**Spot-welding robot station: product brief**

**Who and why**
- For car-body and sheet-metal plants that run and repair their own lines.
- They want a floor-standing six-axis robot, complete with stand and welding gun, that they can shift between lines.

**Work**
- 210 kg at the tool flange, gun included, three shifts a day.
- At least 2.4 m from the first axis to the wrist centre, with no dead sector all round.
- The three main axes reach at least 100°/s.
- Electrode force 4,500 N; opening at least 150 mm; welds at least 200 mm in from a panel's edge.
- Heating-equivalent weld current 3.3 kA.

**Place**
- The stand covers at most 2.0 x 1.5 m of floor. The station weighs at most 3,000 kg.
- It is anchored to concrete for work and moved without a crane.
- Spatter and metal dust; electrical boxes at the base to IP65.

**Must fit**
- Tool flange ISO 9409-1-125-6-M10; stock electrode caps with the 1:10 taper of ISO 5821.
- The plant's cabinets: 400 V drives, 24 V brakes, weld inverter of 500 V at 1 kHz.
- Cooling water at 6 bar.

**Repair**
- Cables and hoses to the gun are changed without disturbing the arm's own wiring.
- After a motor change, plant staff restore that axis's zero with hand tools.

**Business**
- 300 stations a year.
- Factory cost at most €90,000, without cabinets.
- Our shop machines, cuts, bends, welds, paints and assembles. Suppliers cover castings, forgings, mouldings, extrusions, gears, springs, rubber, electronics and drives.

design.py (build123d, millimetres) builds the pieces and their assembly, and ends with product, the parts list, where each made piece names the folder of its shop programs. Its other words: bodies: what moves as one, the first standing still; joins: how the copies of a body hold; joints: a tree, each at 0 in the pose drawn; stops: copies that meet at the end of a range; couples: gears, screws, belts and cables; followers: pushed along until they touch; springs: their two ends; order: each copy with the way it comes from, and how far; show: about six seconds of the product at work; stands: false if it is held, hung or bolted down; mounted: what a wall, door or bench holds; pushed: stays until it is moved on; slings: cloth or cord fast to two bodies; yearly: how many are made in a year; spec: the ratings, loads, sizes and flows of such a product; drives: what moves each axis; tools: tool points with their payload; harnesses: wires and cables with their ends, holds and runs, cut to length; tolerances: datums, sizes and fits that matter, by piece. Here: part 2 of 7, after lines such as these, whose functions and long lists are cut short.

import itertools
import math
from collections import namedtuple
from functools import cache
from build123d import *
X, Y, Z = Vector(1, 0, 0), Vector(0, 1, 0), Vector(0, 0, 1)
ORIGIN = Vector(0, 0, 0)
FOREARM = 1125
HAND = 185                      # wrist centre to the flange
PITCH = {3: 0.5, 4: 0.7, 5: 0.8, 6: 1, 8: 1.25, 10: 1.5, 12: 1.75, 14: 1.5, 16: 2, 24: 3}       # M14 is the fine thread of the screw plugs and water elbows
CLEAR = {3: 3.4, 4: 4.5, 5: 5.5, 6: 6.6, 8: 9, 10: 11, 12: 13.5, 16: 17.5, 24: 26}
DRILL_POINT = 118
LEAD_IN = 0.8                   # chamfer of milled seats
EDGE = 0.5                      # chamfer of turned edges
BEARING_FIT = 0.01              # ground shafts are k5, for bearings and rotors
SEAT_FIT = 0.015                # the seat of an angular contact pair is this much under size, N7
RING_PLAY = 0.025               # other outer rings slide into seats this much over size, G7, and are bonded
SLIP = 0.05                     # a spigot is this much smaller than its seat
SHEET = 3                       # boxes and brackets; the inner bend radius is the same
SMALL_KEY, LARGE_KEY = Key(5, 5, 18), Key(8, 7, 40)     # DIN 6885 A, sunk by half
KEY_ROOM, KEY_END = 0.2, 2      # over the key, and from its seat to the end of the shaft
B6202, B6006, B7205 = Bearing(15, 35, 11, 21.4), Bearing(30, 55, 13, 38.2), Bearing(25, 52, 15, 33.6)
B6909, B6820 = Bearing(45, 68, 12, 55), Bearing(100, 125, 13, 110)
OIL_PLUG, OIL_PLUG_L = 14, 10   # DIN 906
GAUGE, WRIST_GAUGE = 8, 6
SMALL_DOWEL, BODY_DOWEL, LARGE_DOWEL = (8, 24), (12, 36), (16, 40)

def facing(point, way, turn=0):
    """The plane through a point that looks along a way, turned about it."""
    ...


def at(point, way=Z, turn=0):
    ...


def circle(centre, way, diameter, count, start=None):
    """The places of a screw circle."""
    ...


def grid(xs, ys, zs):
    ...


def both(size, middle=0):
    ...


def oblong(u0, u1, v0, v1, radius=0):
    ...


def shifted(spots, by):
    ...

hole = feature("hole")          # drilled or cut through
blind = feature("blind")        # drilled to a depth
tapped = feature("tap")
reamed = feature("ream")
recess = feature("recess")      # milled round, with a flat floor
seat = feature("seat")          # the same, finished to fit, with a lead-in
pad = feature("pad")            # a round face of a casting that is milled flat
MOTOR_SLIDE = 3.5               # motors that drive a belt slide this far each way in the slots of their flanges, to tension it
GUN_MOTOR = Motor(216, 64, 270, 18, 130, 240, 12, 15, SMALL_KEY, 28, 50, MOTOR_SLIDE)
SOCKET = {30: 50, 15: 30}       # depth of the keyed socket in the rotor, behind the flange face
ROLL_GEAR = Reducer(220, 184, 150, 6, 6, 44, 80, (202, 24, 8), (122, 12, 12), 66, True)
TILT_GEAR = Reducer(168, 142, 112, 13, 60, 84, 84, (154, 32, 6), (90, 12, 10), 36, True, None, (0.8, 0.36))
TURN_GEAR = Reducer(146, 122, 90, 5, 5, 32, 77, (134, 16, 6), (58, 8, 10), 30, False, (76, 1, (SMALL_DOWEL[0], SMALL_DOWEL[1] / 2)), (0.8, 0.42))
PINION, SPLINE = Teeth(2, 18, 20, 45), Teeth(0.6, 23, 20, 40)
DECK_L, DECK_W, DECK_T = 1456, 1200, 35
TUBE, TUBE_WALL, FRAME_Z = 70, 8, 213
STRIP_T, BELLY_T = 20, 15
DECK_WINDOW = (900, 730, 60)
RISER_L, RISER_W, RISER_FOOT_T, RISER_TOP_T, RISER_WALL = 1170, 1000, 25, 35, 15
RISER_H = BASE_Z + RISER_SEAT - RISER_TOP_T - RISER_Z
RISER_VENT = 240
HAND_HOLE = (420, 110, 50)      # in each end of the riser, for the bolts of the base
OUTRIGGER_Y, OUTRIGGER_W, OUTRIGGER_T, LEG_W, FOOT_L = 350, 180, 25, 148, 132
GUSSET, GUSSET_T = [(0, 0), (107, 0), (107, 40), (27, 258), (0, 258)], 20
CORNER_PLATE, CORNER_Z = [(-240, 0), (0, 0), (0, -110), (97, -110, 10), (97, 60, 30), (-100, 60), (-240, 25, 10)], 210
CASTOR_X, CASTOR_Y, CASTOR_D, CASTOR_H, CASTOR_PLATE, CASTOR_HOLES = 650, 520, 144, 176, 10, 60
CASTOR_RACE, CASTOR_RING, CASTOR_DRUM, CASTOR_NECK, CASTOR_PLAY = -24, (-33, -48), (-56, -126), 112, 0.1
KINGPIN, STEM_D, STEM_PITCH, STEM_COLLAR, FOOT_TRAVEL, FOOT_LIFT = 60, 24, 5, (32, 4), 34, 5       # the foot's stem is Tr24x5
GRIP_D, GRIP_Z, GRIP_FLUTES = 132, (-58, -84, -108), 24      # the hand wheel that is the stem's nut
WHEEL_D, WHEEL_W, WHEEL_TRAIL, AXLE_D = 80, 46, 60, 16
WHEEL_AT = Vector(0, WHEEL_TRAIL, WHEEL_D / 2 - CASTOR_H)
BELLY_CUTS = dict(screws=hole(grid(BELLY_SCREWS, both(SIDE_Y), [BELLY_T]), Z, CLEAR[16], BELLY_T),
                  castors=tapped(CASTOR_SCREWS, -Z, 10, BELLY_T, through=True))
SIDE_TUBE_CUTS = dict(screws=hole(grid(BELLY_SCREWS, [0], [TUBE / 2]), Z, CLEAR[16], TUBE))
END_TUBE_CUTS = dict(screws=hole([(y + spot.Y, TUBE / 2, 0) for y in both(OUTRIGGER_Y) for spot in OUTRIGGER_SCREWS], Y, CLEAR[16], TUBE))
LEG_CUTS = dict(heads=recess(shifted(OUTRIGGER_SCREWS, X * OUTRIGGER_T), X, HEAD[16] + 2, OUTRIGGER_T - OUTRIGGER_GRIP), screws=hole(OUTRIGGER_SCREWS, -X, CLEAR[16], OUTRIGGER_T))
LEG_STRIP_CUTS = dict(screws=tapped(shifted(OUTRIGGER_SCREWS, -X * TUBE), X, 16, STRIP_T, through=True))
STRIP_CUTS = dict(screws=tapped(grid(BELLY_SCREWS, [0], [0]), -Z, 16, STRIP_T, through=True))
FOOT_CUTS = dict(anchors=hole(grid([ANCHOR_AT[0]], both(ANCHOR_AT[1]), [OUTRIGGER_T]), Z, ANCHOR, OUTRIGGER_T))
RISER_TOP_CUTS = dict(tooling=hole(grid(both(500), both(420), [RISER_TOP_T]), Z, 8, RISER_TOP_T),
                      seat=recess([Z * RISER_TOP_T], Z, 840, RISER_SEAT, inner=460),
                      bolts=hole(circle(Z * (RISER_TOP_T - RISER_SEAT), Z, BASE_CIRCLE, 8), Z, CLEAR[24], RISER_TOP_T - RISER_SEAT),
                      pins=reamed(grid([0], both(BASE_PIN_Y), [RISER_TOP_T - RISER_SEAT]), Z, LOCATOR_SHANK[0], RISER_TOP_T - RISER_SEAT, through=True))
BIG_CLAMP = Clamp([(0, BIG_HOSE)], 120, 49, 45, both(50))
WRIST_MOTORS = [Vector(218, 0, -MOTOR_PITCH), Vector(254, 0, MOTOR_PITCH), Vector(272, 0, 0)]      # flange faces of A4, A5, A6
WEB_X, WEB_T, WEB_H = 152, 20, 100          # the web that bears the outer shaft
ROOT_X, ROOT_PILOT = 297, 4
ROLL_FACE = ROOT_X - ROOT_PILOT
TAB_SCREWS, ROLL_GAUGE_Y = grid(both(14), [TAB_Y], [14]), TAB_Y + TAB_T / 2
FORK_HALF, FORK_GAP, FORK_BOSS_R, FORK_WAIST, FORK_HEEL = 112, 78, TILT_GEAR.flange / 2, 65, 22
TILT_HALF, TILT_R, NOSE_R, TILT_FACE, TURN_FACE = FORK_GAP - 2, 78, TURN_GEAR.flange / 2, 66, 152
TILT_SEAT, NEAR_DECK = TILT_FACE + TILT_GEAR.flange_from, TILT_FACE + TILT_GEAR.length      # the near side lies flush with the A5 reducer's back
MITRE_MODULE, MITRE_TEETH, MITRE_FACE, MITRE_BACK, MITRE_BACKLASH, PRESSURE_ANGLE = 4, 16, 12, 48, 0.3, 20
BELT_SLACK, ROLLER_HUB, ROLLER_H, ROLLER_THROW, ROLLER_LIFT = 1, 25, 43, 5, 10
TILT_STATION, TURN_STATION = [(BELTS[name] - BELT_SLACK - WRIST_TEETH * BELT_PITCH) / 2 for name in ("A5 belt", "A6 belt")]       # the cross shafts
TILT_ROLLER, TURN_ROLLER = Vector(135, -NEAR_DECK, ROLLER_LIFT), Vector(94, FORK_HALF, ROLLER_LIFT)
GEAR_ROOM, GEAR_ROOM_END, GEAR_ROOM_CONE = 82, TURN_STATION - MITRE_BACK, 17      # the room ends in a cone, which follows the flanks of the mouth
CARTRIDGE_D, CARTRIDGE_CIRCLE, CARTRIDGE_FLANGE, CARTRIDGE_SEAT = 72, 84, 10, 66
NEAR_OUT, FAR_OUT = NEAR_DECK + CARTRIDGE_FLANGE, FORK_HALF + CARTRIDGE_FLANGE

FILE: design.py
COVER_SCREWS = [(x, z) for x, half in ((112, 57), (256, 47)) for z in both(half)]      # clear of the A5 reducer, the belts and the cartridges
COVER_L, COVER_H, COVER_RIM, COVER_WALL, COVER_HALF, COVER_CROWN, COVER_POST, COVER_GATE_FLAT = 294, 62, 44, 5, 59, 26, 16, -82.5
COVER_SEAMS, CROWN_SEAMS = (86, 150, 230), (-10, 8, 123, 203)      # across the crown and its bevels, and across the crown alone
TILT_GAUGE = Z * 70
# The gear rooms of fork and tilting body are a third full of gear oil CLP 150. Either plug fills or drains; the reducers' faces are set with flange sealant
FORK_PLUGS = grid([276], [0], both(109))
FORK_CUTS = dict(
    root_face=pad([X * ROOT_X], X, 218, inner=GEAR_ROOM),
    pilot=seat([X * ROOT_X], X, ROLL_GEAR.output, ROOT_PILOT),
    root=tapped(circle(X * ROLL_FACE, X, *ROLL_GEAR.output_screws[:2]), X, 12, 26),
    roll_gauge=reamed([(ROOT_X - 1, -ROLL_GAUGE_Y, 0)], X, WRIST_GAUGE, 12),
    bearing=seat([X * GEAR_ROOM_END], X, B6202.outside + RING_PLAY, B6202.width),
    relief=recess([X * (GEAR_ROOM_END - B6202.width)], X, 28, 2),
    reducer_face=recess([-Y * NEAR_DECK], -Y, TILT_GEAR.flange + 1, NEAR_DECK - TILT_SEAT),
    reducer_seat=seat([-Y * TILT_SEAT], -Y, TILT_GEAR.body, TILT_SEAT - FORK_GAP, through=True),
    reducer=tapped(circle(-Y * TILT_SEAT, -Y, *TILT_GEAR.case_screws[:2]), -Y, 6, 20),
    trunnion_seat=seat([Y * FORK_HALF], Y, B6820.outside + RING_PLAY, B6820.width),
    trunnion_way=recess([Y * FORK_HALF], Y, 117, FORK_HALF - FORK_GAP, through=True),
    tilt_gauge=reamed([TILT_GAUGE + Y * FORK_HALF], Y, WRIST_GAUGE, FORK_HALF - FORK_GAP, through=True),
    near_seat=seat([(TILT_STATION, -NEAR_DECK, 0)], -Y, CARTRIDGE_D, CARTRIDGE_SEAT + 1, through=True),
    near=tapped(circle((TILT_STATION, -NEAR_DECK, 0), -Y, CARTRIDGE_CIRCLE, 4), -Y, 5, 14),
    far_seat=seat([(TURN_STATION, FORK_HALF, 0)], Y, CARTRIDGE_D, CARTRIDGE_SEAT + 1, through=True),
    far=tapped(circle((TURN_STATION, FORK_HALF, 0), Y, CARTRIDGE_CIRCLE, 4), Y, 5, 14),
    near_roller=tapped([TILT_ROLLER + X * ROLLER_THROW], -Y, 8, 20),
    far_roller=tapped([TURN_ROLLER + X * ROLLER_THROW], Y, 8, 20),
    near_cover=tapped([(x, -NEAR_DECK, z) for x, z in COVER_SCREWS], -Y, 5, 12),
    far_cover=tapped([(x, FORK_HALF, z) for x, z in COVER_SCREWS], Y, 5, 12),
    drain=tapped(FORK_PLUGS[:1], -Z, OIL_PLUG, 14), drain_way=hole(shifted(FORK_PLUGS[:1], Z * 18), -Z, 8, 52),
    fill=tapped(FORK_PLUGS[1:], Z, OIL_PLUG, 14), fill_way=hole(shifted(FORK_PLUGS[1:], -Z * 18), Z, 8, 52))
COVER_CUTS = dict(heads=recess([(x, y, COVER_H) for x, y in COVER_SCREWS], Z, 10, COVER_H - 30),
                  screws=hole([(x, y, 30) for x, y in COVER_SCREWS], Z, CLEAR[5], 30))

NOSE_L, NECK_R = TURN_FACE - TURN_GEAR.flange_to, 70
NOSE_SECTION = [(0, 0), (NECK_R - 6, 0), (NECK_R, 12), (NECK_R, 92), (NOSE_R, 95), (NOSE_R, NOSE_L), (0, NOSE_L)]
NOSE_PAD, NOSE_PAD_Y, NOSE_BOSS = oblong(-112, -60, *both(34), 10), TILT_HALF - 2, (-95, 26)       # on both sides; the near one has a round boss
TILT_ROOM = [(0, -37), (58, -37, 8), (58, 46, 8), (0, 46)]
TILT_CUTS = dict(
    nose_face=pad([-X * NOSE_L], -X, 2 * NOSE_R - 1, inner=TURN_GEAR.body - 8),
    nose_seat=seat([-X * NOSE_L], -X, TURN_GEAR.body, TURN_GEAR.length - TURN_GEAR.flange_to + 2),
    nose=tapped(circle(-X * NOSE_L, -X, *TURN_GEAR.case_screws[:2]), -X, 6, 13),
    pilot=seat([-Y * TILT_HALF], -Y, TILT_GEAR.output, TILT_HALF - TILT_FACE),
    drive=tapped(circle(-Y * TILT_FACE, -Y, *TILT_GEAR.output_screws[:2]), -Y, 10, 19.5),
    trunnion_face=pad([Y * TILT_HALF], Y, 106, inner=66),
    trunnion_seat=seat([Y * TILT_HALF], Y, CARTRIDGE_D, TILT_HALF - TILT_ROOM[-1][1] + 1, through=True),
    trunnion=tapped(circle(Y * TILT_HALF, Y, CARTRIDGE_CIRCLE, 8), Y, 5, 12),
    gauge=reamed([TILT_GAUGE + Y * TILT_HALF], Y, WRIST_GAUGE, 10),
    drain=tapped([-Z * TILT_R], -Z, OIL_PLUG, 22, through=True),
    fill=tapped([Z * TILT_R], Z, OIL_PLUG, 22, through=True))
TURN_GAUGE, FLANGE_NECK = -67, 124
FLANGE_L = HAND - TURN_FACE
FLANGE_D, FLANGE_CIRCLE, FLANGE_BORE, FLANGE_T, FLANGE_PIN = 160, 125, 80, 16, 10      # ISO 9409-1-125-6-M10
FLANGE_SECTION = [(14, 0), (TURN_GEAR.output / 2, 0), (TURN_GEAR.output / 2, -3), (FLANGE_NECK / 2, -3), (FLANGE_NECK / 2, FLANGE_L - FLANGE_T), (FLANGE_D / 2, FLANGE_L - FLANGE_T),
                  (FLANGE_D / 2, FLANGE_L), (FLANGE_BORE / 2, FLANGE_L), (FLANGE_BORE / 2, FLANGE_L - 8), (14, FLANGE_L - 8)]
FLANGE_CUTS = dict(
    heads=recess(circle(Z * (FLANGE_L - 8), Z, *TURN_GEAR.output_screws[:2]), Z, 18, 11),
    screws=hole(circle(Z * (FLANGE_L - 19), Z, *TURN_GEAR.output_screws[:2]), Z, CLEAR[10], FLANGE_L - 19),
    tool=tapped(circle(Z * FLANGE_L, Z, FLANGE_CIRCLE, 6), Z, 10, FLANGE_T, through=True),
    pin=reamed([(FLANGE_CIRCLE / 2, 0, FLANGE_L)], Z, FLANGE_PIN, FLANGE_T + 2),
    gauge=reamed([(TURN_GAUGE, 0, FLANGE_L)], Z, WRIST_GAUGE, FLANGE_T, through=True),
    dowel=reamed(circle(ORIGIN, Z, *TURN_GEAR.dowels[:2]), -Z, SMALL_DOWEL[0], SMALL_DOWEL[1] / 2 + 1))
CENTRING_SECTION = [(32, -7.8), ((FLANGE_BORE - SLIP) / 2, -7.8), ((FLANGE_BORE - SLIP) / 2, 8), (32, 8)]

# Pulleys (HTD 8M) are measured from the end of their hub.
PULLEY_CAP, PULLEY_HUB, PULLEY_FLANGE, PULLEY_L, GROOVE_W, GROOVE_DEPTH = 68, 8, 2, 32, 5.4, 3.4
BELT_FROM = PULLEY_HUB + PULLEY_FLANGE + 1
PULLEY_STAND = 24               # a motor's pulley begins this far from the flange face
INNER_D, MIDDLE_D, OUTER_D = 15, 30, 45
MIDDLE_BORE, OUTER_BORE = 21, 37
INNER_NEEDLE, NEEDLE = (15.06, MIDDLE_BORE, 16), (30.06, OUTER_BORE, 16)      # bore, outside, length
INNER_SEAL, MIDDLE_SEAL, CROSS_SEAL = (INNER_D, MIDDLE_BORE, 3), (MIDDLE_D, 42, 7), (20, 30, 7)
MITRE_TOE, ROLL_BEARING = 26, 10        # the middle shaft's bearing stands this far out of the A4 carrier
TUBE_MITRE_BACK = ROLL_FACE - ROLL_BEARING - TILT_STATION
# Each long shaft is located by one ball bearing. Its other end slides, with this much room for the arm's growth when warm.
END_FLOAT = 3
INNER_SHAFT = (GEAR_ROOM_END - B6202.width, FOREARM + WRIST_MOTORS[2].X + SOCKET[INNER_D] - END_FLOAT)     # from, to
MIDDLE_PULLEY_Z = FOREARM + WRIST_MOTORS[1].X - PULLEY_STAND - PULLEY_HUB - PULLEY_FLANGE - PULLEY_L
MIDDLE_SHAFT = (TILT_STATION + MITRE_TOE, MIDDLE_PULLEY_Z + PULLEY_L + 5)
OUTER_SHAFT = (ROLL_FACE + 45, FOREARM + WEB_X + PULLEY_L)
SPLINE_NECK = (12.2, INNER_SHAFT[1] - SPLINE.face - 12, INNER_SHAFT[1] - SPLINE.face)      # for the hob to run out
STEADY_Z = 780                  # needle bearings halfway along lift the shafts' critical speeds above those of their motors
# Each circlip: the face that it holds, and the side of that face on which it lies.
INNER_CLIPS, OUTER_CLIPS = [(TURN_STATION - MITRE_TOE, 1)], [(FOREARM + WEB_X - B6909.width, -1)]
MIDDLE_CLIPS = [(TILT_STATION + TUBE_MITRE_BACK + B6006.width, 1), (MIDDLE_PULLEY_Z, -1), (MIDDLE_PULLEY_Z + PULLEY_L, 1)]
CARTRIDGE_R = (CARTRIDGE_D - SLIP) / 2
O_RING, O_GROOVE, O_RING_UNDER = (68, 2), (69, 2.8), 12     # bore and cord; floor and width of the groove; its middle under the flange


def bearing_bores(out):
    ring, land = (B6202.outside + RING_PLAY) / 2, CROSS_SEAL[1] / 2
    return [(ring, out), (ring, out - B6202.width), (land, out - B6202.width), (land, MITRE_BACK + B6202.width), (ring, MITRE_BACK + B6202.width), (ring, MITRE_BACK)]


CARTRIDGE_SECTION, LONG_CARTRIDGE_SECTION = [[(CARTRIDGE_R, MITRE_BACK), (CARTRIDGE_R, out - CARTRIDGE_FLANGE), (49, out - CARTRIDGE_FLANGE), (49, out), *bearing_bores(out)]
                                             for out in (FAR_OUT, NEAR_OUT)]
TRUNNION_SECTION = [(CARTRIDGE_R, MITRE_BACK), (CARTRIDGE_R, TILT_HALF), ((B6820.bore + BEARING_FIT) / 2, TILT_HALF), ((B6820.bore + BEARING_FIT) / 2, FORK_HALF),
                    (54, FORK_HALF), (54, FAR_OUT), *bearing_bores(FAR_OUT)]
CARTRIDGE_CUTS, LONG_CARTRIDGE_CUTS, TRUNNION_CUTS = [dict(heads=recess(circle(Z * out, Z, CARTRIDGE_CIRCLE, count), Z, 10, 6),
                                                           screws=hole(circle(Z * (out - 6), Z, CARTRIDGE_CIRCLE, count), Z, CLEAR[5], out - 6 - under))
                                                      for count, out, under in ((4, FAR_OUT, FORK_HALF), (4, NEAR_OUT, NEAR_DECK), (8, FAR_OUT, TILT_HALF))]

# ---------------------------------------------------------------- gun: x from the flange to the tips, y toward the transformer
AXIS_Y, STROKE, WELD_X = -140, 200, 1890
WEAR_TRAVEL = 20                # the rod can go this far past the touch of two new caps: each is dressed back by 8, and the C arm springs by 1
BRACKET_HALF, CHEEK_T, BACK_T, BACK_W = 168, 20, 50, 200
BRACKET_TOP = BRACKET_HALF + CHEEK_T
SHIM_T, SHIM_W, SHIM_END = 1, 40, 22        # body and transformer slide between the cheeks with room; a shim at each side, picked from 0.8 to 1.2, fills it
PAD_HALF = BRACKET_HALF - SHIM_T
CHEEK = [(BACK_T, -100), (105, -100, 20), (172, -26, 20), (787, -26, 15), (787, 50, 30), (650, 150, 30), (470, 150, 20), (425, 62, 20), (200, 62, 40), (120, 100, 40), (BACK_T, 100)]
# The end of each cheek is milled square, and is drawn against the back plate by six screws of class 10.9
CHEEK_PITCH = 34
CHEEK_ENDS, CHEEK_DOWELS, BODY_DOWELS = [CHEEK_PITCH * (k - 2.5) for k in range(6)], both(2 * CHEEK_PITCH), [(478, 8), (647, 8)]
BOLT_X, BOLT_Y = (510, 615), (8, 115)
BODY_BOLTS, TRANSFORMER_BOLTS = [[(x, y) for x in BOLT_X] for y in BOLT_Y]
SHIM_CUTS = dict(bolts=hole(grid(BOLT_X, [0], [SHIM_T]), Z, CLEAR[16], SHIM_T))
HOLDER_SCREWS = grid([0], both(25), [118])
BACK_PLATE_CUTS = dict(
    centring=seat([ORIGIN], -X, FLANGE_BORE, 8),
    pin=reamed([Z * FLANGE_CIRCLE / 2], -X, FLANGE_PIN, 20, through=True),
    heads=recess(grid([0], CHEEK_ENDS, both(BRACKET_HALF + CHEEK_T / 2)), -X, 17, 30),
    screws=hole(grid([30], CHEEK_ENDS, both(BRACKET_HALF + CHEEK_T / 2)), -X, CLEAR[10], BACK_T - 30),
    holder=tapped(HOLDER_SCREWS, -X, 8, 18),
    hollow=recess([X * BACK_T], X, 170, 30),
    gauge=hole([Z * TURN_GAUGE], -X, WRIST_GAUGE + 2, 20),
    dowels=reamed(grid([BACK_T], CHEEK_DOWELS, both(BRACKET_HALF + CHEEK_T / 2)), X, SMALL_DOWEL[0], BACK_T, through=True),
    flange=hole(circle(X * 20, X, FLANGE_CIRCLE, 6), X, CLEAR[10], 20))
CHEEK_CUTS = dict(bolts=hole([(x, y, CHEEK_T) for x, y in BODY_BOLTS + TRANSFORMER_BOLTS], Z, CLEAR[16], CHEEK_T),
                  ends=tapped(grid([BACK_T], CHEEK_ENDS, [CHEEK_T / 2]), -X, 10, 24),
                  end_dowels=reamed(grid([BACK_T], CHEEK_DOWELS, [CHEEK_T / 2]), -X, SMALL_DOWEL[0], SMALL_DOWEL[1] / 2 + 1),
                  dowels=reamed([(x, y, CHEEK_T) for x, y in BODY_DOWELS], Z, BODY_DOWEL[0], CHEEK_T, through=True))
HOLDER_T, HOLDER_SLANT = 6, 14
HOLDER_CLAMP = Pos(-58, 0, 186) * Rot(0, HOLDER_SLANT, 0)      # the face under the hose clamp
HOLDER_CUTS = dict(screws=hole(shifted(HOLDER_SCREWS, -X * HOLDER_T), -X, CLEAR[8], HOLDER_T),
                   clamp=tapped([(HOLDER_CLAMP * Pos(0, y, 0)).position for y in BIG_CLAMP.screws], Plane(HOLDER_CLAMP).z_dir, 8, HOLDER_T, through=True))

BODY_BACK, BODY_STEP, BODY_FRONT, BODY_WALL = 312, 835, 1020, 7
BODY_TUBE, BODY_NOSE = (184, 60), (160, 42)     # square, corner radius
BODY_BAND = (14, 2)             # width and height of the rib at the step
BODY_PLATE = (450, 787, 26, 38)
ARM_LUG, ARM_LUG_T = [(780, -66), (1006, -66), (1060, -40, 10), (1180, -40, 15), (1180, 115, 15), (990, 115, 10), (990, 38, 8), (780, 38)], 32
ARM_BOLTS, ARM_DOWELS = [(x, y) for x in (1060, 1145) for y in (-5, 85)], [(1102, -16), (1102, 96)]
# Both poles of the weld circuit are insulated from the gun's body: by a plate or disc, and by a sleeve on each screw
ARM_INSULATOR, ARM_INSULATOR_T = [(992, -44, 6), (1181, -44, 6), (1181, 117, 10), (992, 117, 6)], 3
Sleeve = namedtuple("Sleeve", "bore hole length collar thick")
ARM_SLEEVE, HOLDER_SLEEVE = Sleeve(16.5, 20, 31, 34, 3), Sleeve(6.2, 8, 20, 11.6, 2)
# The guide pin lies so deep in the guide that the rod's groove stays behind the wiper, with worn caps too
GUIDE_REAR, GUIDE_FRONT, GUIDE_OD, GUIDE_CIRCLE, GUIDE_PIN_X, GUIDE_PIN = 740, 1057, 124, 137, 813, 20
ROD_BUSH, WIPER = (105, 110, 60), (105, 115, 8)
BUSH_FRONT = GUIDE_FRONT - WIPER[2]
ROD_REAR, ROD_FRONT, ROD_GROOVE, ROD_BORE, ROD_SEAT, ROD_CIRCLE, ROD_SPIGOT = 735, 1305, 5, 79, 80, 92.5, 6
NUT_FACE, SCREW_SEAT, SPINDLE_NUT_L = ROD_REAR - 16, 20, 9
SCREW_D, SCREW_END, NUT_D, NUT_L, NUT_FLANGE, NUT_CIRCLE, LEAD = 32, 850, 50, 66, (80, 14), 65, 10
CASE_BACK, CASE_FLOOR, CASE_FRONT, CASE_Z, CASE_W, CASE_WALL, CASE_LID_T = 186, 273, 295, (-95, 390), 220, 6, 4
GUN_MOTOR_AT = Vector(CASE_FRONT, AXIS_Y, 280)
SCREW_PULLEY_X = CASE_FRONT - PULLEY_STAND
SCREW_TAIL = SCREW_PULLEY_X - PULLEY_L
CASE_LID_SCREWS = grid([CASE_BACK], both(CASE_W / 2 - 12, AXIS_Y), (CASE_Z[0] + 12, sum(CASE_Z) / 2, CASE_Z[1] - 12))


def on_axis(x):
    return Vector(x, AXIS_Y, 0)


GUN_BODY_CUTS = dict(
    bearings=seat([on_axis(BODY_BACK)], -X, B7205.outside - SEAT_FIT, 2 * B7205.width),
    screw_way=recess([on_axis(BODY_BACK)], -X, 44, 42, through=True),
    case=tapped(circle(on_axis(BODY_BACK), -X, 100, 4), -X, 10, 24),
    front_face=pad([on_axis(BODY_FRONT)], X, 154, inner=116),
    guide_seat=seat([on_axis(BODY_FRONT)], X, GUIDE_OD, 42, through=True),
    guide=tapped(circle(on_axis(BODY_FRONT), X, GUIDE_CIRCLE, 6), X, 6, 17),
    top=tapped([(x, y, PAD_HALF) for x, y in BODY_BOLTS], Z, 16, 29),
    bottom=tapped([(x, y, -PAD_HALF) for x, y in BODY_BOLTS], -Z, 16, 29),
    spot_faces=pad([(x, y, ARM_LUG_T) for x, y in ARM_BOLTS], Z, 36),
    arm=hole([(x, y, ARM_LUG_T) for x, y in ARM_BOLTS], Z, ARM_SLEEVE.hole, ARM_LUG_T - ARM_INSULATOR_T),
    arm_dowels=reamed([(x, y, ARM_INSULATOR_T) for x, y in ARM_DOWELS], -Z, LARGE_DOWEL[0], ARM_LUG_T - ARM_INSULATOR_T, through=True),
    **{name: reamed([(x, y, side * PAD_HALF) for x, y in BODY_DOWELS], Z * side, BODY_DOWEL[0], 20) for name, side in (("top_dowels", 1), ("bottom_dowels", -1))})
ARM_INSULATOR_CUTS = dict(sleeves=hole([(x, y, ARM_INSULATOR_T) for x, y in ARM_BOLTS], Z, ARM_SLEEVE.hole, ARM_INSULATOR_T),
                          dowels=hole([(x, y, ARM_INSULATOR_T) for x, y in ARM_DOWELS], Z, LARGE_DOWEL[0] + 0.5, ARM_INSULATOR_T))
BELT_CASE_CUTS = dict(
    motor_slide=recess([GUN_MOTOR_AT], X, GUN_MOTOR.spigot + 2 * MOTOR_SLIDE, CASE_FRONT - CASE_FLOOR, through=True),
    motor=tapped(circle(GUN_MOTOR_AT, X, GUN_MOTOR.circle, 4), X, 12, CASE_FRONT - CASE_FLOOR, through=True),
    screw_way=recess([on_axis(BODY_BACK)], X, 44, BODY_BACK - CASE_FLOOR, through=True),
    body=hole(GUN_BODY_CUTS["case"].spots, X, CLEAR[10], BODY_BACK - CASE_FLOOR),
    plugs=tapped([(x, AXIS_Y - CASE_W / 2 - 4, z) for x, z in ((262, 0), (240, 135))], -Y, OIL_PLUG, CASE_WALL + 4, through=True),     # to look at the belt and measure its tension
    lid=tapped(CASE_LID_SCREWS, -X, 6, 15))
CASE_LID_CUTS = dict(screws=hole(CASE_LID_SCREWS, X, CLEAR[6], CASE_LID_T))
GUIDE_SECTION = [(ROD_BUSH[1] / 2, GUIDE_REAR), (GUIDE_OD / 2 - 1, GUIDE_REAR), (GUIDE_OD / 2 - 1, BODY_FRONT - 48), ((GUIDE_OD - SLIP) / 2, BODY_FRONT - 45),
                 ((GUIDE_OD - SLIP) / 2, BODY_FRONT), (76, BODY_FRONT), (76, GUIDE_FRONT), (WIPER[1] / 2, GUIDE_FRONT), (WIPER[1] / 2, BUSH_FRONT), (ROD_BUSH[1] / 2, BUSH_FRONT),
                 (ROD_BUSH[1] / 2, BUSH_FRONT - ROD_BUSH[2]), (53.5, BUSH_FRONT - ROD_BUSH[2]), (53.5, GUIDE_REAR + ROD_BUSH[2]), (ROD_BUSH[1] / 2, GUIDE_REAR + ROD_BUSH[2])]
GUIDE_CUTS = dict(heads=recess(circle(Z * GUIDE_FRONT, Z, GUIDE_CIRCLE, 6), Z, 11, 11),
                  screws=hole(circle(Z * (GUIDE_FRONT - 11), Z, GUIDE_CIRCLE, 6), Z, CLEAR[6], GUIDE_FRONT - 11 - BODY_FRONT),
                  pin=reamed([(GUIDE_OD / 2 - 1, 0, GUIDE_PIN_X)], X, GUIDE_PIN, 9, through=True))
ROD_R = ROD_BUSH[0] / 2 - 0.04
ROD_SECTION = [(ROD_SEAT / 2, ROD_REAR), (ROD_R, ROD_REAR), (ROD_R, ROD_FRONT), (ROD_SEAT / 2, ROD_FRONT), (ROD_SEAT / 2, ROD_FRONT - ROD_SPIGOT - 1), (ROD_BORE / 2, ROD_FRONT - ROD_SPIGOT - 3),
               (ROD_BORE / 2, ROD_REAR + ROD_SPIGOT + 3), (ROD_SEAT / 2, ROD_REAR + ROD_SPIGOT + 1)]
ROD_CUTS = dict(ring=tapped(circle(Z * ROD_REAR, -Z, ROD_CIRCLE, 8), -Z, 6, 17), holder=tapped(circle(Z * ROD_FRONT, Z, ROD_CIRCLE, 8), Z, 6, 19))
ROD_PLUG = (ROD_SEAT - 2 * SLIP) / 2
NUT_RING_SECTION = [(NUT_D / 2, NUT_FACE), (52, NUT_FACE), (52, ROD_REAR), (ROD_PLUG, ROD_REAR), (ROD_PLUG, ROD_REAR + ROD_SPIGOT), (NUT_D / 2, ROD_REAR + ROD_SPIGOT)]
NUT_RING_CUTS = dict(screws=hole(circle(Z * NUT_FACE, -Z, ROD_CIRCLE, 8), -Z, CLEAR[6], ROD_REAR - NUT_FACE),
                     nut=tapped(circle(Z * NUT_FACE, -Z, NUT_CIRCLE, 4), -Z, 8, ROD_REAR + ROD_SPIGOT - NUT_FACE, through=True))
HOLDER_BACK, HOLDER_FLANGE, HOLDER_FRONT, ARM_SEAT = 1315, 1327, 1558, 2030

INSULATOR_SECTION = [(30, ROD_FRONT - ROD_SPIGOT), (ROD_PLUG, ROD_FRONT - ROD_SPIGOT), (ROD_PLUG, ROD_FRONT), (54, ROD_FRONT), (54, HOLDER_BACK), (30, HOLDER_BACK)]
INSULATOR_CUTS = dict(sleeves=hole(circle(Z * HOLDER_BACK, Z, ROD_CIRCLE, 8), Z, HOLDER_SLEEVE.hole, HOLDER_BACK - ROD_FRONT))
# Each shank sits in the 1:10 taper of a copper adapter, which also holds all the ways of the water
ADAPTER_R, ADAPTER_D, ADAPTER_T, ADAPTER_CIRCLE, ADAPTER_SPIGOT = 24, 72, 12, 59, (30, 5)
MOVING_ADAPTER, FIXED_ADAPTER = 132, 92
ADAPTERS = [facing(on_axis(HOLDER_FRONT + MOVING_ADAPTER), X, -90), facing(on_axis(ARM_SEAT - FIXED_ADAPTER), -X)]
ELECTRODE_HOLDER_SECTION = [(0, HOLDER_BACK - 7), (30 - SLIP, HOLDER_BACK - 7), (30 - SLIP, HOLDER_BACK), (54, HOLDER_BACK), (54, HOLDER_FLANGE), (40, HOLDER_FLANGE), (40, 1457),
                            (ADAPTER_D / 2, 1462), (ADAPTER_D / 2, HOLDER_FRONT), (0, HOLDER_FRONT)]
STUB_D, STUB_L, SHANK_D, SHANK_BORE, CAP_D, CAP_L, TAPER_D, TAPER_L = 25, 25, 30, 12, 25, 32, 18, 12       # tapers 1:10, ISO 1089 and ISO 5821
TAPER_PILOT = (20, STUB_L + 5)
TAPER_SEAT = [(STUB_D / 2, 0), (STUB_D / 2 - (STUB_L + 3) / 20, -STUB_L - 3), (TAPER_PILOT[0] / 2, -STUB_L - 3)]
TUBE_D, TUBE_BORE, CHAMBER_DEPTH, TUBE_DEPTH, FEED_DEPTH, PORT_DEPTHS, PORT_FACE = 8, 6, 46, 58, 68, (40, 63), 21
PORT_THREAD, PORT_BORE, ELECTRODE_HOSE = 14, 8, (10, 7)     # M14x1.5; each electrode gets 6 l/min at 1 bar across its loop
LUG_X0, LUG_X1, LUG_FLAT, LUG_W, LUG_TOP = 1377, 1450, 34, 40, 166
# With the gun shut both ends of the shunt lie abreast. A bent copper link, flat over the rod, carries the current on to the lug.
SHUNT_Z, SHUNT_T, SHUNT_R, SHUNT_BACK, SHUNT_END, LUG_CLAMP = (97, 157), 18, 80, 925, 1205, 1345
SHUNT_PLATE_L, SHUNT_PLATE_T, SHUNT_SCREW = 56, 10, 15
LINK_Y, LINK_Z, LINK_T, LINK_W, LINK_CORNER = AXIS_Y - LUG_W / 2, 85, 10, 110, 50
SHUNT_LUG = [(LUG_X0, LUG_FLAT), (LUG_X1, LUG_FLAT), (LUG_X1, LUG_TOP, 4), (HOLDER_BACK, LUG_TOP, 4), (HOLDER_BACK, 90, 4), (LUG_X0, 90, 11)]


def adapter_cuts(length):
    """The screws of an adapter, and the ways of the cooling water."""
    ports = [Vector(PORT_FACE, 0, -depth) for depth in PORT_DEPTHS]
    return dict(
        screws=hole(circle(-Z * length, -Z, ADAPTER_CIRCLE, 6), -Z, CLEAR[6], ADAPTER_T),
        chamber=blind([ORIGIN], Z, SHANK_BORE, CHAMBER_DEPTH),
        feed=blind([-Z * CHAMBER_DEPTH], Z, TUBE_D + 0.1, FEED_DEPTH - CHAMBER_DEPTH),
        spot_faces=recess(shifted(ports, X * 4), X, 21, 4),
        **{name: tapped([port], X, PORT_THREAD, 9) for name, port in zip(("outlet", "inlet"), ports)},
        ports=blind(ports, X, PORT_BORE, PORT_FACE))


def adapter_seat(adapter, length):
    face, out = adapter.offset(-length), adapter.z_dir
    return dict(spigot=seat([face.origin], out, ADAPTER_SPIGOT[0], ADAPTER_SPIGOT[1] + 1),
                adapter=tapped([face.from_local_coords(spot) for spot in circle(ORIGIN, Z, ADAPTER_CIRCLE, 6)], out, 6, 16))


def shunt_screws(x, y):
    return grid(both(SHUNT_SCREW, x), [y], both(SHUNT_SCREW, sum(SHUNT_Z) / 2))


ELECTRODE_HOLDER_CUTS = dict(**adapter_seat(ADAPTERS[0], MOVING_ADAPTER),
                             sleeves=hole(circle(on_axis(HOLDER_BACK), -X, ROD_CIRCLE, 8), -X, HOLDER_SLEEVE.hole, HOLDER_FLANGE - HOLDER_BACK),
                             lug=tapped(grid((LUG_X0 + 20, LUG_X1 - 17), [AXIS_Y], [LUG_FLAT]), Z, 10, 24))
SHUNT_LUG_CUTS = dict(heads=recess(shifted(ELECTRODE_HOLDER_CUTS["lug"].spots, Z * 132), Z, 18, 62),
                      screws=hole(shifted(ELECTRODE_HOLDER_CUTS["lug"].spots, Z * 70), Z, CLEAR[10], 70),
                      link=hole(shunt_screws(LUG_CLAMP, LINK_Y), -Y, CLEAR[8], LUG_W),
                      terminal=tapped([(LUG_CLAMP, AXIS_Y, LUG_TOP)], Z, 10, 18),      # the shunt's wear is measured between the two terminal screws
                      clip=tapped([(1415, AXIS_Y + LUG_W / 2, 64)], Y, 6, 12))
SHUNT_PLATE_CUTS = dict(screws=tapped(grid(both(SHUNT_SCREW), both(SHUNT_SCREW), [0]), -Z, 8, SHUNT_PLATE_T, through=True))
LINK_CUTS = dict(screws=hole(shunt_screws(SHUNT_END, LINK_Y) + shunt_screws(LUG_CLAMP, LINK_Y), Y, CLEAR[8], LINK_T))
SHUNT_FIXED_Y = LINK_Y + 2 * SHUNT_R + SHUNT_T

# The C arm carries 3.3 kA on average through 20 micro-ohm. Those 220 W leave by its skin and by the water in the adapter, and warm it by 30 K at most.
C_WEB = [(1000, -40, 15), (1225, -40, 15), (1225, 60, 40), (1300, 135, 60), (1885, 135, 60), (2008, 12, 60), (2008, -94, 5), (2034, -94, 5), (2034, -172, 10), (2075, -172, 30),
         (2135, -105, 60), (2135, 60, 120), (1935, 260, 120), (1090, 260, 80), (1000, 185, 40)]
C_FLANGE = [(1214, -42), (1230, -42), (1230, 58, 36), (1302, 130, 56), (1883, 130, 56), (2003, 10, 56), (2003, -80), (2019, -80), (2019, 17, 72), (1890, 146, 72),
            (1295, 146, 72), (1214, 65, 52)]
C_POCKET = [(1228, -72, 10), (2115, -72, 15), (2115, 52, 100), (1927, 240, 100), (1228, 240, 15)]      # the web is thin between flange and rim
C_LAP = [(1024, -36, 10), (1220, -36), (1220, 184, 10), (1090, 184, 10), (1024, 116, 10)]
C_WEB_T, C_THIN, C_FLANGE_T, C_LAP_T, C_DRAFT = 35, 10, 84, 29, 1.5
C_BOSS = [(0, ARM_SEAT), (ADAPTER_D / 2, ARM_SEAT), (ADAPTER_D / 2, ARM_SEAT + 24), (24, ARM_SEAT + 36), (24, 2098), (12, 2110), (0, 2110)]
C_WINDOWS, C_WINDOW_D = [(1330 + 95 * k, 198) for k in range(7)] + [(1984, 126), (2050, 54), (2072, -30)], 54
BUS_Y, BUS_W, BUS_T, BUS_SEAT = 155, 30, 38, C_LAP_T + 3
BUS_PAD = (1110, 1216, *both(BUS_W / 2 + 3, BUS_Y))
WATER_Y, WATER_Z, WATER_STUB = 150, (70, 40), 18      # the electrodes' water leaves by the transformer's front face: for the moving one, for the fixed one
C_ARM_CUTS = dict(**adapter_seat(ADAPTERS[1], FIXED_ADAPTER),
                  seat_face=pad([on_axis(ARM_SEAT)], -X, ADAPTER_D),
                  bolts=tapped([(x, y, 0) for x, y in ARM_BOLTS], Z, 16, C_LAP_T, through=True),
                  dowels=reamed([(x, y, 0) for x, y in ARM_DOWELS], Z, LARGE_DOWEL[0], C_LAP_T, through=True),
                  post=tapped([(1110, WATER_Y, C_WEB_T / 2)], Z, 6, 12),
                  bus=tapped(grid((1160, 1198), [BUS_Y], [-BUS_SEAT]), -Z, 10, 25))
TRANSFORMER_X, TRANSFORMER_Y, TRANSFORMER_HALF = (445, 977), (42, 190), 157
TERMINAL_X, SOCKET_WELL = (197, 405), (385, 52, 184, 70)      # the plugs lie in a well of the terminal box: its end, sides and floor
MANIFOLD_X, MANIFOLD_PORTS, MANIFOLD_RISE = (545, 612), (*both(37), *both(112)), 16
COOLER_BEND, COOLER_PORT = (672, 88), (702, 108)       # x and z of the two angled fittings that lead the water into the transformer and out again
# The bus work is flat copper bar: each piece's x, y and z.
POLE_T, POLE_W, UPPER_BUS_T = 45, 50, 16
POLE_X, BUS_SIDES, BUS_BOTTOM, BUS_RISER, BUS_END, BUS_HEAD = (TRANSFORMER_X[1], TRANSFORMER_X[1] + POLE_T), both(BUS_W / 2, BUS_Y), -195, (1062, 1092), 1220, 11
UPPER_BUS = ((POLE_X[0] + 3, SHUNT_END + 30), (SHUNT_FIXED_Y, SHUNT_FIXED_Y + UPPER_BUS_T), SHUNT_Z)
UPPER_POLE, LOWER_POLE = (POLE_X, (UPPER_BUS[1][1], UPPER_BUS[1][1] + POLE_W), (52, SHUNT_Z[1])), (POLE_X, BUS_SIDES, (BUS_BOTTOM, -50))
BUS_SPACER = ((POLE_X[1], BUS_RISER[0]), BUS_SIDES, (BUS_BOTTOM, -118))
LOWER_BUS = [(BUS_RISER[0], BUS_BOTTOM), (BUS_RISER[1], BUS_BOTTOM), (BUS_RISER[1], -BUS_SEAT - BUS_T, 11), (BUS_END, -BUS_SEAT - BUS_T), (BUS_END, -BUS_SEAT), (BUS_RISER[0], -BUS_SEAT, 3)]
BUS_CLAMP, BUS_CLAMP_T = oblong(1140, BUS_END, *BUS_SIDES, 3), 10
UPPER_BUS_SCREWS, SPACER_SCREWS = grid([1000], [UPPER_BUS[1][1]], both(17, sum(SHUNT_Z) / 2)), grid(POLE_X[1:], [BUS_Y], (-175, -138))
UPPER_POLE_CUTS = dict(screws=hole(grid(POLE_X[:1], [64], (70, sum(SHUNT_Z) / 2)), -X, CLEAR[10], POLE_T), bar=hole(UPPER_BUS_SCREWS, -Y, CLEAR[10], POLE_W))
UPPER_BUS_CUTS = dict(pole=tapped(UPPER_BUS_SCREWS, Y, 10, UPPER_BUS_T, through=True), shunt=hole(shunt_screws(SHUNT_END, SHUNT_FIXED_Y), -Y, CLEAR[8], UPPER_BUS_T),
                      terminal=tapped([(SHUNT_END, sum(UPPER_BUS[1]) / 2, SHUNT_Z[1])], Z, 8, 18))
LOWER_POLE_SCREWS = grid(POLE_X[:1], [BUS_Y], (-100, -68))
LOWER_POLE_CUTS = dict(heads=recess(shifted(LOWER_POLE_SCREWS, X * POLE_T), X, 18, BUS_HEAD), screws=hole(LOWER_POLE_SCREWS, -X, CLEAR[10], POLE_T - BUS_HEAD), bar=tapped(SPACER_SCREWS, X, 10, 26))
BUS_SPACER_CUTS = dict(screws=hole(SPACER_SCREWS, -X, CLEAR[10], BUS_RISER[0] - POLE_X[1]))
LOWER_BUS_CUTS = dict(heads=recess(shifted(SPACER_SCREWS, X * (BUS_RISER[1] - POLE_X[1])), X, 18, BUS_HEAD),
                      screws=hole(shifted(SPACER_SCREWS, X * (BUS_RISER[0] - POLE_X[1])), -X, CLEAR[10], BUS_RISER[1] - BUS_RISER[0] - BUS_HEAD),
                      arm=hole(shifted(C_ARM_CUTS["bus"].spots, -Z * BUS_T), -Z, CLEAR[10], BUS_T))
BUS_CLAMP_CUTS = dict(screws=hole(LOWER_BUS_CUTS["arm"].spots, Z, CLEAR[10], BUS_CLAMP_T))
TRANSFORMER_CUTS = dict(top=tapped([(x, y, PAD_HALF) for x, y in TRANSFORMER_BOLTS], Z, 16, 29),
                        bottom=tapped([(x, y, -PAD_HALF) for x, y in TRANSFORMER_BOLTS], -Z, 16, 29),
                        plus=tapped(UPPER_POLE_CUTS["screws"].spots, X, 10, 24), minus=tapped(LOWER_POLE_SCREWS, X, 10, 24))


# ================================================================ features that the pieces share
def outline(corners, plane=Plane.XY):
    """A sketch through corners (u, v) or (u, v, radius)."""
    points = [corner[:2] for corner in corners]
    area = sum(a[0] * b[1] - b[0] * a[1] for a, b in zip(points, points[1:] + points[:1]))
    with BuildSketch(plane) as sketch:
        Polygon(*(points if area > 0 else points[::-1]), align=None)
        for u, v, radius in (corner for corner in corners if len(corner) == 3):
            fillet(sketch.vertices().sort_by_distance((u, v, 0))[0], radius)
    return sketch.sketch


def side_view(y):
    """The plane at y on which (u, v) are x and z; it looks toward -y."""
    return Plane.XZ.offset(-y)


def slab(corners, plane, thickness, mode=Mode.ADD, taper=0):
    extrude(outline(corners, plane), thickness, dir=plane.z_dir, taper=taper, mode=mode)


def block(x0, x1, y0, y1, z0, z1, mode=Mode.ADD):
    with Locations(((x0 + x1) / 2, (y0 + y1) / 2, (z0 + z1) / 2)):
        Box(abs(x1 - x0), abs(y1 - y0), abs(z1 - z0), mode=mode)


ON_FACE = (Align.CENTER, Align.CENTER, Align.MIN)


def rounds(spots, way, d, length, mode=Mode.ADD):
    with Locations(*[at(spot, way) for spot in spots]):
        Cylinder(d / 2, length, align=ON_FACE, mode=mode)


def bosses(spots, out, d, height, draft=3, mode=Mode.ADD):
    """Cast bosses, measured from their tops."""
    with Locations(*[at(spot, -out) for spot in spots]):
        Cone(d / 2, d / 2 + height * math.tan(math.radians(draft)), height, align=ON_FACE, mode=mode)


def turned(section, centre=ORIGIN, way=Z, mode=Mode.ADD, angles=(0, 360)):
    """Revolves a section of (radius, length) corners about an axis."""
    end = facing(centre, way, angles[0])
    revolve(outline(section, Plane(end.origin, end.x_dir, -end.y_dir)), Axis(end.origin, end.z_dir), angles[1] - angles[0], mode=mode)


def broken(section, size=EDGE):
    """A turned section with a chamfer on each square outside corner."""
    points, corners = [Vector(*corner) for corner in section], []
    for before, here, after in zip(points[-1:] + points, points, points[1:] + points[:1]):
        come, go = (here - before).normalized(), (after - here).normalized()
        corners += [here - come * size, here + go * size] if here.X > 0 and come.cross(go).Z > 0.99 else [here]
    return [(corner.X, corner.Y) for corner in corners]


def pilot_depth(cut):
    """How deep the drill goes."""
    return cut.depth + {"tap": 3 * PITCH.get(cut.d, 0), "ream": cut.through}.get(cut.kind, 0)


def pilot_size(cut):
    return round(cut.d - {"tap": PITCH.get(cut.d, 0), "ream": 0.2}.get(cut.kind, 0), 2)


def cutter(cut):
    """What one hole or seat takes away, under z = 0."""
    r, core = cut.d / 2, cut.inner / 2
    section = [(core, 0), *([(r + LEAD_IN, 0), (r, -LEAD_IN)] if cut.kind == "seat" else [(r, 0)]), (r, -cut.depth)]
    if cut.through or cut.kind in ("seat", "recess"):
        section.append((core, -cut.depth))
    else:
        small, deep = pilot_size(cut) / 2, pilot_depth(cut)
        section += [(small, -cut.depth)] * (small < r) + [(small, -deep)] * (deep > cut.depth) + [(0, -deep - small / math.tan(math.radians(DRILL_POINT / 2)))]
    with BuildPart() as tool:
        turned(section)
    return tool.part


def machine(cuts):
    """Seats and recesses first, then all holes."""
    for kinds in (("seat", "recess"), ("hole", "blind", "ream", "tap")):
        tools = [at(spot, cut.out) * tool for cut in cuts.values() if cut.kind in kinds for tool in [cutter(cut)] for spot in cut.spots]
        if tools:
            add(tools, mode=Mode.SUBTRACT)


def strip(path, thickness=SHEET):
    """The section of a bent sheet round its middle line; the inner radius is one thickness."""
    points = [Vector(*point) for point in path]
    ways = [(b - a).normalized() for a, b in zip(points, points[1:])]
    sides = {1: [], -1: []}
    for point, come, go in zip(points, ways[:1] + ways, ways + ways[-1:]):
        mitre, bend = Z.cross(come + go) / (1 + come.dot(go)), come.cross(go).Z
        for side, corners in sides.items():
            corner = point + mitre * (side * thickness / 2)
            corners.append((corner.X, corner.Y, thickness * (1 if bend * side > 0 else 2)) if abs(bend) > 1e-6 else (corner.X, corner.Y))
    return sides[-1] + sides[1][::-1]


def folded(plane, corners, walls, t=SHEET, gap=0.4):
    """A sheet with its outside on the plane. walls: for each side from a corner to the next, None or (height, lip); a positive lip turns inward."""
    points = [Vector(*corner) for corner in corners]
    ways = [(b - a).normalized() for a, b in zip(points, points[1:] + points[:1])]
    flat = [point + Z.cross(come + go) * (2 * t / (1 + come.dot(go))) for point, come, go in zip(points, ways[-1:] + ways, ways)]
    slab([(point.X, point.Y) for point in flat], plane, t)
    for k, wall in enumerate(walls):
        if wall:
            height, lip = wall
            start, end = plane.from_local_coords(flat[k]), plane.from_local_coords(flat[(k + 1) % len(flat)])
            way, length = (end - start).normalized(), (end - start).length
            across = Plane(end, way.cross(plane.z_dir), -way)
            top = [(1.5 * t, height - t / 2), (2 * t - lip, height - t / 2)] if lip else [(1.5 * t, height)]
            slab(strip([(-1, t / 2), (1.5 * t, t / 2), *top], t), across.offset(t), length - 2 * t)
            wings = [t * math.tan(math.radians(ways[k].get_angle(ways[(k + side) % len(ways)]) / 2)) - gap for side in (-1, 1)]
            slab(oblong(t, 2 * t, 3 * t, height - (3 * t if lip else 0)), across.offset(-wings[1]), length + sum(wings))


def keyseat(d, start, key=SMALL_KEY, mode=Mode.SUBTRACT):
    """The seat of a key on the +x side of a shaft, under a hub that begins at z = start."""
    with BuildSketch(facing((d / 2 - key.height / 2, 0, start + KEY_END + key.length / 2), X)) as slot:
        SlotOverall(key.length, key.width)
    extrude(slot.sketch, key.height, mode=mode)


def keyway_top(d, key=SMALL_KEY):
    return d / 2 + key.height / 2 + KEY_ROOM


def keyway(d, z0, z1, key=SMALL_KEY):
    block(0, keyway_top(d, key), *both(key.width / 2), z0, z1, Mode.SUBTRACT)


def plate(corners, thickness, cuts=None, plane=Plane.XY, window=None):
    with BuildPart() as piece:
        slab(corners, plane, thickness)
        if window:
            slab(window, plane, thickness, Mode.SUBTRACT)
        machine(cuts or {})
    return piece.part


def round_piece(section, cuts=None):
    with BuildPart() as piece:
        turned(broken(section))
        machine(cuts or {})
    return piece.part


def sleeve(bore, outside, length):
    with BuildPart() as piece:
        turned(oblong(bore / 2, outside / 2, 0, length))
    return piece.part


def square_tube(size, wall, length, cuts=None):
    with BuildPart() as piece:
        with BuildSketch(Plane.YZ):
            RectangleRounded(size, size, wall + 1)
            RectangleRounded(size - 2 * wall, size - 2 * wall, 1, mode=Mode.SUBTRACT)
        extrude(amount=length / 2, both=True)
        machine(cuts or {})
    return piece.part


# ================================================================ pedestal
def centred(length, width, radius=0):
    return oblong(*both(length / 2), *both(width / 2), radius)


def make_side_tube():
    return square_tube(TUBE, TUBE_WALL, DECK_L, SIDE_TUBE_CUTS)


def make_end_tube():
    return square_tube(TUBE, TUBE_WALL, DECK_W - 2 * TUBE, END_TUBE_CUTS)


def make_deck_strip():
    return plate(centred(DECK_L, TUBE - 16), STRIP_T, STRIP_CUTS)


def make_deck():
    return plate(centred(DECK_L, DECK_W, 10), DECK_T, window=centred(*DECK_WINDOW))


def make_belly_plate():
    return plate(centred(DECK_L, DECK_W), BELLY_T, BELLY_CUTS, window=centred(*DECK_WINDOW))


def make_riser_foot():
    return plate(centred(RISER_L, RISER_W), RISER_FOOT_T, window=centred(*DECK_WINDOW))


def make_riser_side():
    return plate(oblong(*both(RISER_L / 2 - 4), 0, RISER_H), RISER_WALL, plane=side_view(RISER_W / 2 - 4))


def make_riser_end():
    return plate(oblong(*both(RISER_W / 2 - 4 - RISER_WALL), 0, RISER_H), RISER_WALL, plane=Plane.YZ.offset(-RISER_WALL / 2),
                 window=oblong(*both(HAND_HOLE[0] / 2), *both(HAND_HOLE[1] / 2, RISER_H / 2), HAND_HOLE[2]))


def riser_plate():
    return plate(centred(RISER_L, RISER_W), RISER_TOP_T, window=centred(RISER_VENT, RISER_VENT, 100))


def make_riser_top():
    return machined(riser_plate(), RISER_TOP_CUTS)


def make_corner_plate():
    return plate(CORNER_PLATE, STRIP_T, plane=Plane.XY.offset(-STRIP_T / 2))


def leg_plate():
    return plate(oblong(*both(LEG_W / 2), OUTRIGGER_T, FRAME_Z + TUBE), OUTRIGGER_T, plane=Plane.YZ)


def make_outrigger_leg():
    return machined(leg_plate(), LEG_CUTS)


def make_outrigger_strip():
    return plate(oblong(*both(OUTRIGGER_W / 2), *both(TUBE / 2 - 10, FRAME_Z + TUBE / 2)), STRIP_T, LEG_STRIP_CUTS, Plane.YZ.offset(-TUBE - STRIP_T))


def make_outrigger_foot():
    return plate(oblong(0, FOOT_L, *both(OUTRIGGER_W / 2)), OUTRIGGER_T, FOOT_CUTS)


def make_gusset():
    return plate(GUSSET, GUSSET_T, plane=side_view(GUSSET_T / 2))


COLLAR_SEAT = CASTOR_DRUM[0] + 3        # the collar of the foot's stem stops here


def make_castor_plate():
    pin, bore = KINGPIN / 2, STEM_COLLAR[0] / 2 + 1
    with BuildPart() as top:
        slab(centred(CASTOR_D, CASTOR_D, 8), Plane.XY.offset(-CASTOR_PLATE), CASTOR_PLATE)
        turned([(bore, CASTOR_RING[1]), (pin, CASTOR_RING[1]), (pin, CASTOR_RACE), (CASTOR_D / 2 - 1, CASTOR_RACE, 2), (CASTOR_D / 2 - 1, -CASTOR_PLATE), (bore, -CASTOR_PLATE)])
        rounds(grid(both(CASTOR_HOLES), both(CASTOR_HOLES), [0]), -Z, CLEAR[10], CASTOR_PLATE, Mode.SUBTRACT)
    return top.part


def make_castor_frame():
    rim, neck, pin, stem, top = CASTOR_D / 2, CASTOR_NECK / 2, (KINGPIN + CASTOR_PLAY) / 2, (STEM_D + CASTOR_PLAY) / 2, CASTOR_RACE - CASTOR_PLAY / 2
    with BuildPart() as frame:
        turned([(stem, CASTOR_DRUM[1]), (rim, CASTOR_DRUM[1], 3), (rim, CASTOR_DRUM[0]), (neck, CASTOR_DRUM[0]), (neck, CASTOR_RING[1]), (rim - 1, CASTOR_RING[1], 2),
                (rim - 1, CASTOR_RING[0], 2), (neck, CASTOR_RING[0]), (neck, top), (pin, top), (pin, COLLAR_SEAT), (stem, COLLAR_SEAT)])
        block(-rim, rim, -rim, -neck - 1, *CASTOR_RING, Mode.SUBTRACT)
        horn = [(WHEEL_TRAIL - 30, GRIP_Z[2]), (WHEEL_TRAIL - 18, WHEEL_AT.Z - 18, 14), (WHEEL_TRAIL + 22, WHEEL_AT.Z - 18, 14), (WHEEL_TRAIL + 8, GRIP_Z[2])]
        slab(horn, Plane.YZ.offset(-WHEEL_W / 2 - 12), WHEEL_W + 24)
        rounds([WHEEL_AT - X * (WHEEL_W + CASTOR_PLAY) / 2], X, WHEEL_D + 8, WHEEL_W + CASTOR_PLAY, Mode.SUBTRACT)
        rounds([WHEEL_AT - X * (WHEEL_W / 2 + 15)], X, AXLE_D, WHEEL_W + 30)
        turned([(0, GRIP_Z[2]), (STEM_D + 2, GRIP_Z[2]), (GRIP_D / 2 + 2, GRIP_Z[1]), (GRIP_D / 2 + 2, GRIP_Z[0]), (0, GRIP_Z[0])], mode=Mode.SUBTRACT)
        with BuildSketch(Plane.XZ):
            with BuildLine():
                window = ThreePointArc((3 - rim, GRIP_Z[0]), (0, GRIP_Z[2] + 2), (rim - 3, GRIP_Z[0]))
                Line(window @ 0, window @ 1)
            make_face()
        extrude(amount=rim, mode=Mode.SUBTRACT)
    return frame.part


def make_castor_wheel():
    with BuildPart() as wheel:
        bore, half = (AXLE_D + CASTOR_PLAY) / 2, WHEEL_W / 2
        turned([(bore, -half), (WHEEL_D / 2, -half, 6), (WHEEL_D / 2, half, 6), (bore, half)], WHEEL_AT, X)
    return wheel.part


def make_castor_hand_wheel():
    bore, top, foot = (STEM_D + CASTOR_PLAY) / 2, GRIP_Z[0] - CASTOR_PLAY / 2, GRIP_Z[2] + CASTOR_PLAY / 2
    with BuildPart() as grip:
        turned([(bore, foot), (STEM_D, foot), (GRIP_D / 2, GRIP_Z[1]), (GRIP_D / 2, top), (bore, top)])
        rounds(circle(Z * foot, Z, GRIP_D + 4, GRIP_FLUTES), Z, 10, top - foot, Mode.SUBTRACT)
    return grip.part


def make_castor_foot():
    sole, collar = FOOT_LIFT - CASTOR_H, COLLAR_SEAT + FOOT_TRAVEL
    with BuildPart() as foot:
        turned([(0, sole), (CASTOR_D / 2 - 2, sole, 6), (CASTOR_D / 2 - 2, sole + 26), (CASTOR_D / 2 - 5, sole + 29), (CASTOR_D / 2 - 5, CASTOR_DRUM[1]), (0, CASTOR_DRUM[1])])
        split(bisect_by=side_view(STEM_D / 2 + 4))
        rounds([Z * CASTOR_DRUM[1]], Z, STEM_D, collar - CASTOR_DRUM[1])
        rounds([Z * collar], Z, *STEM_COLLAR)
    return foot.part
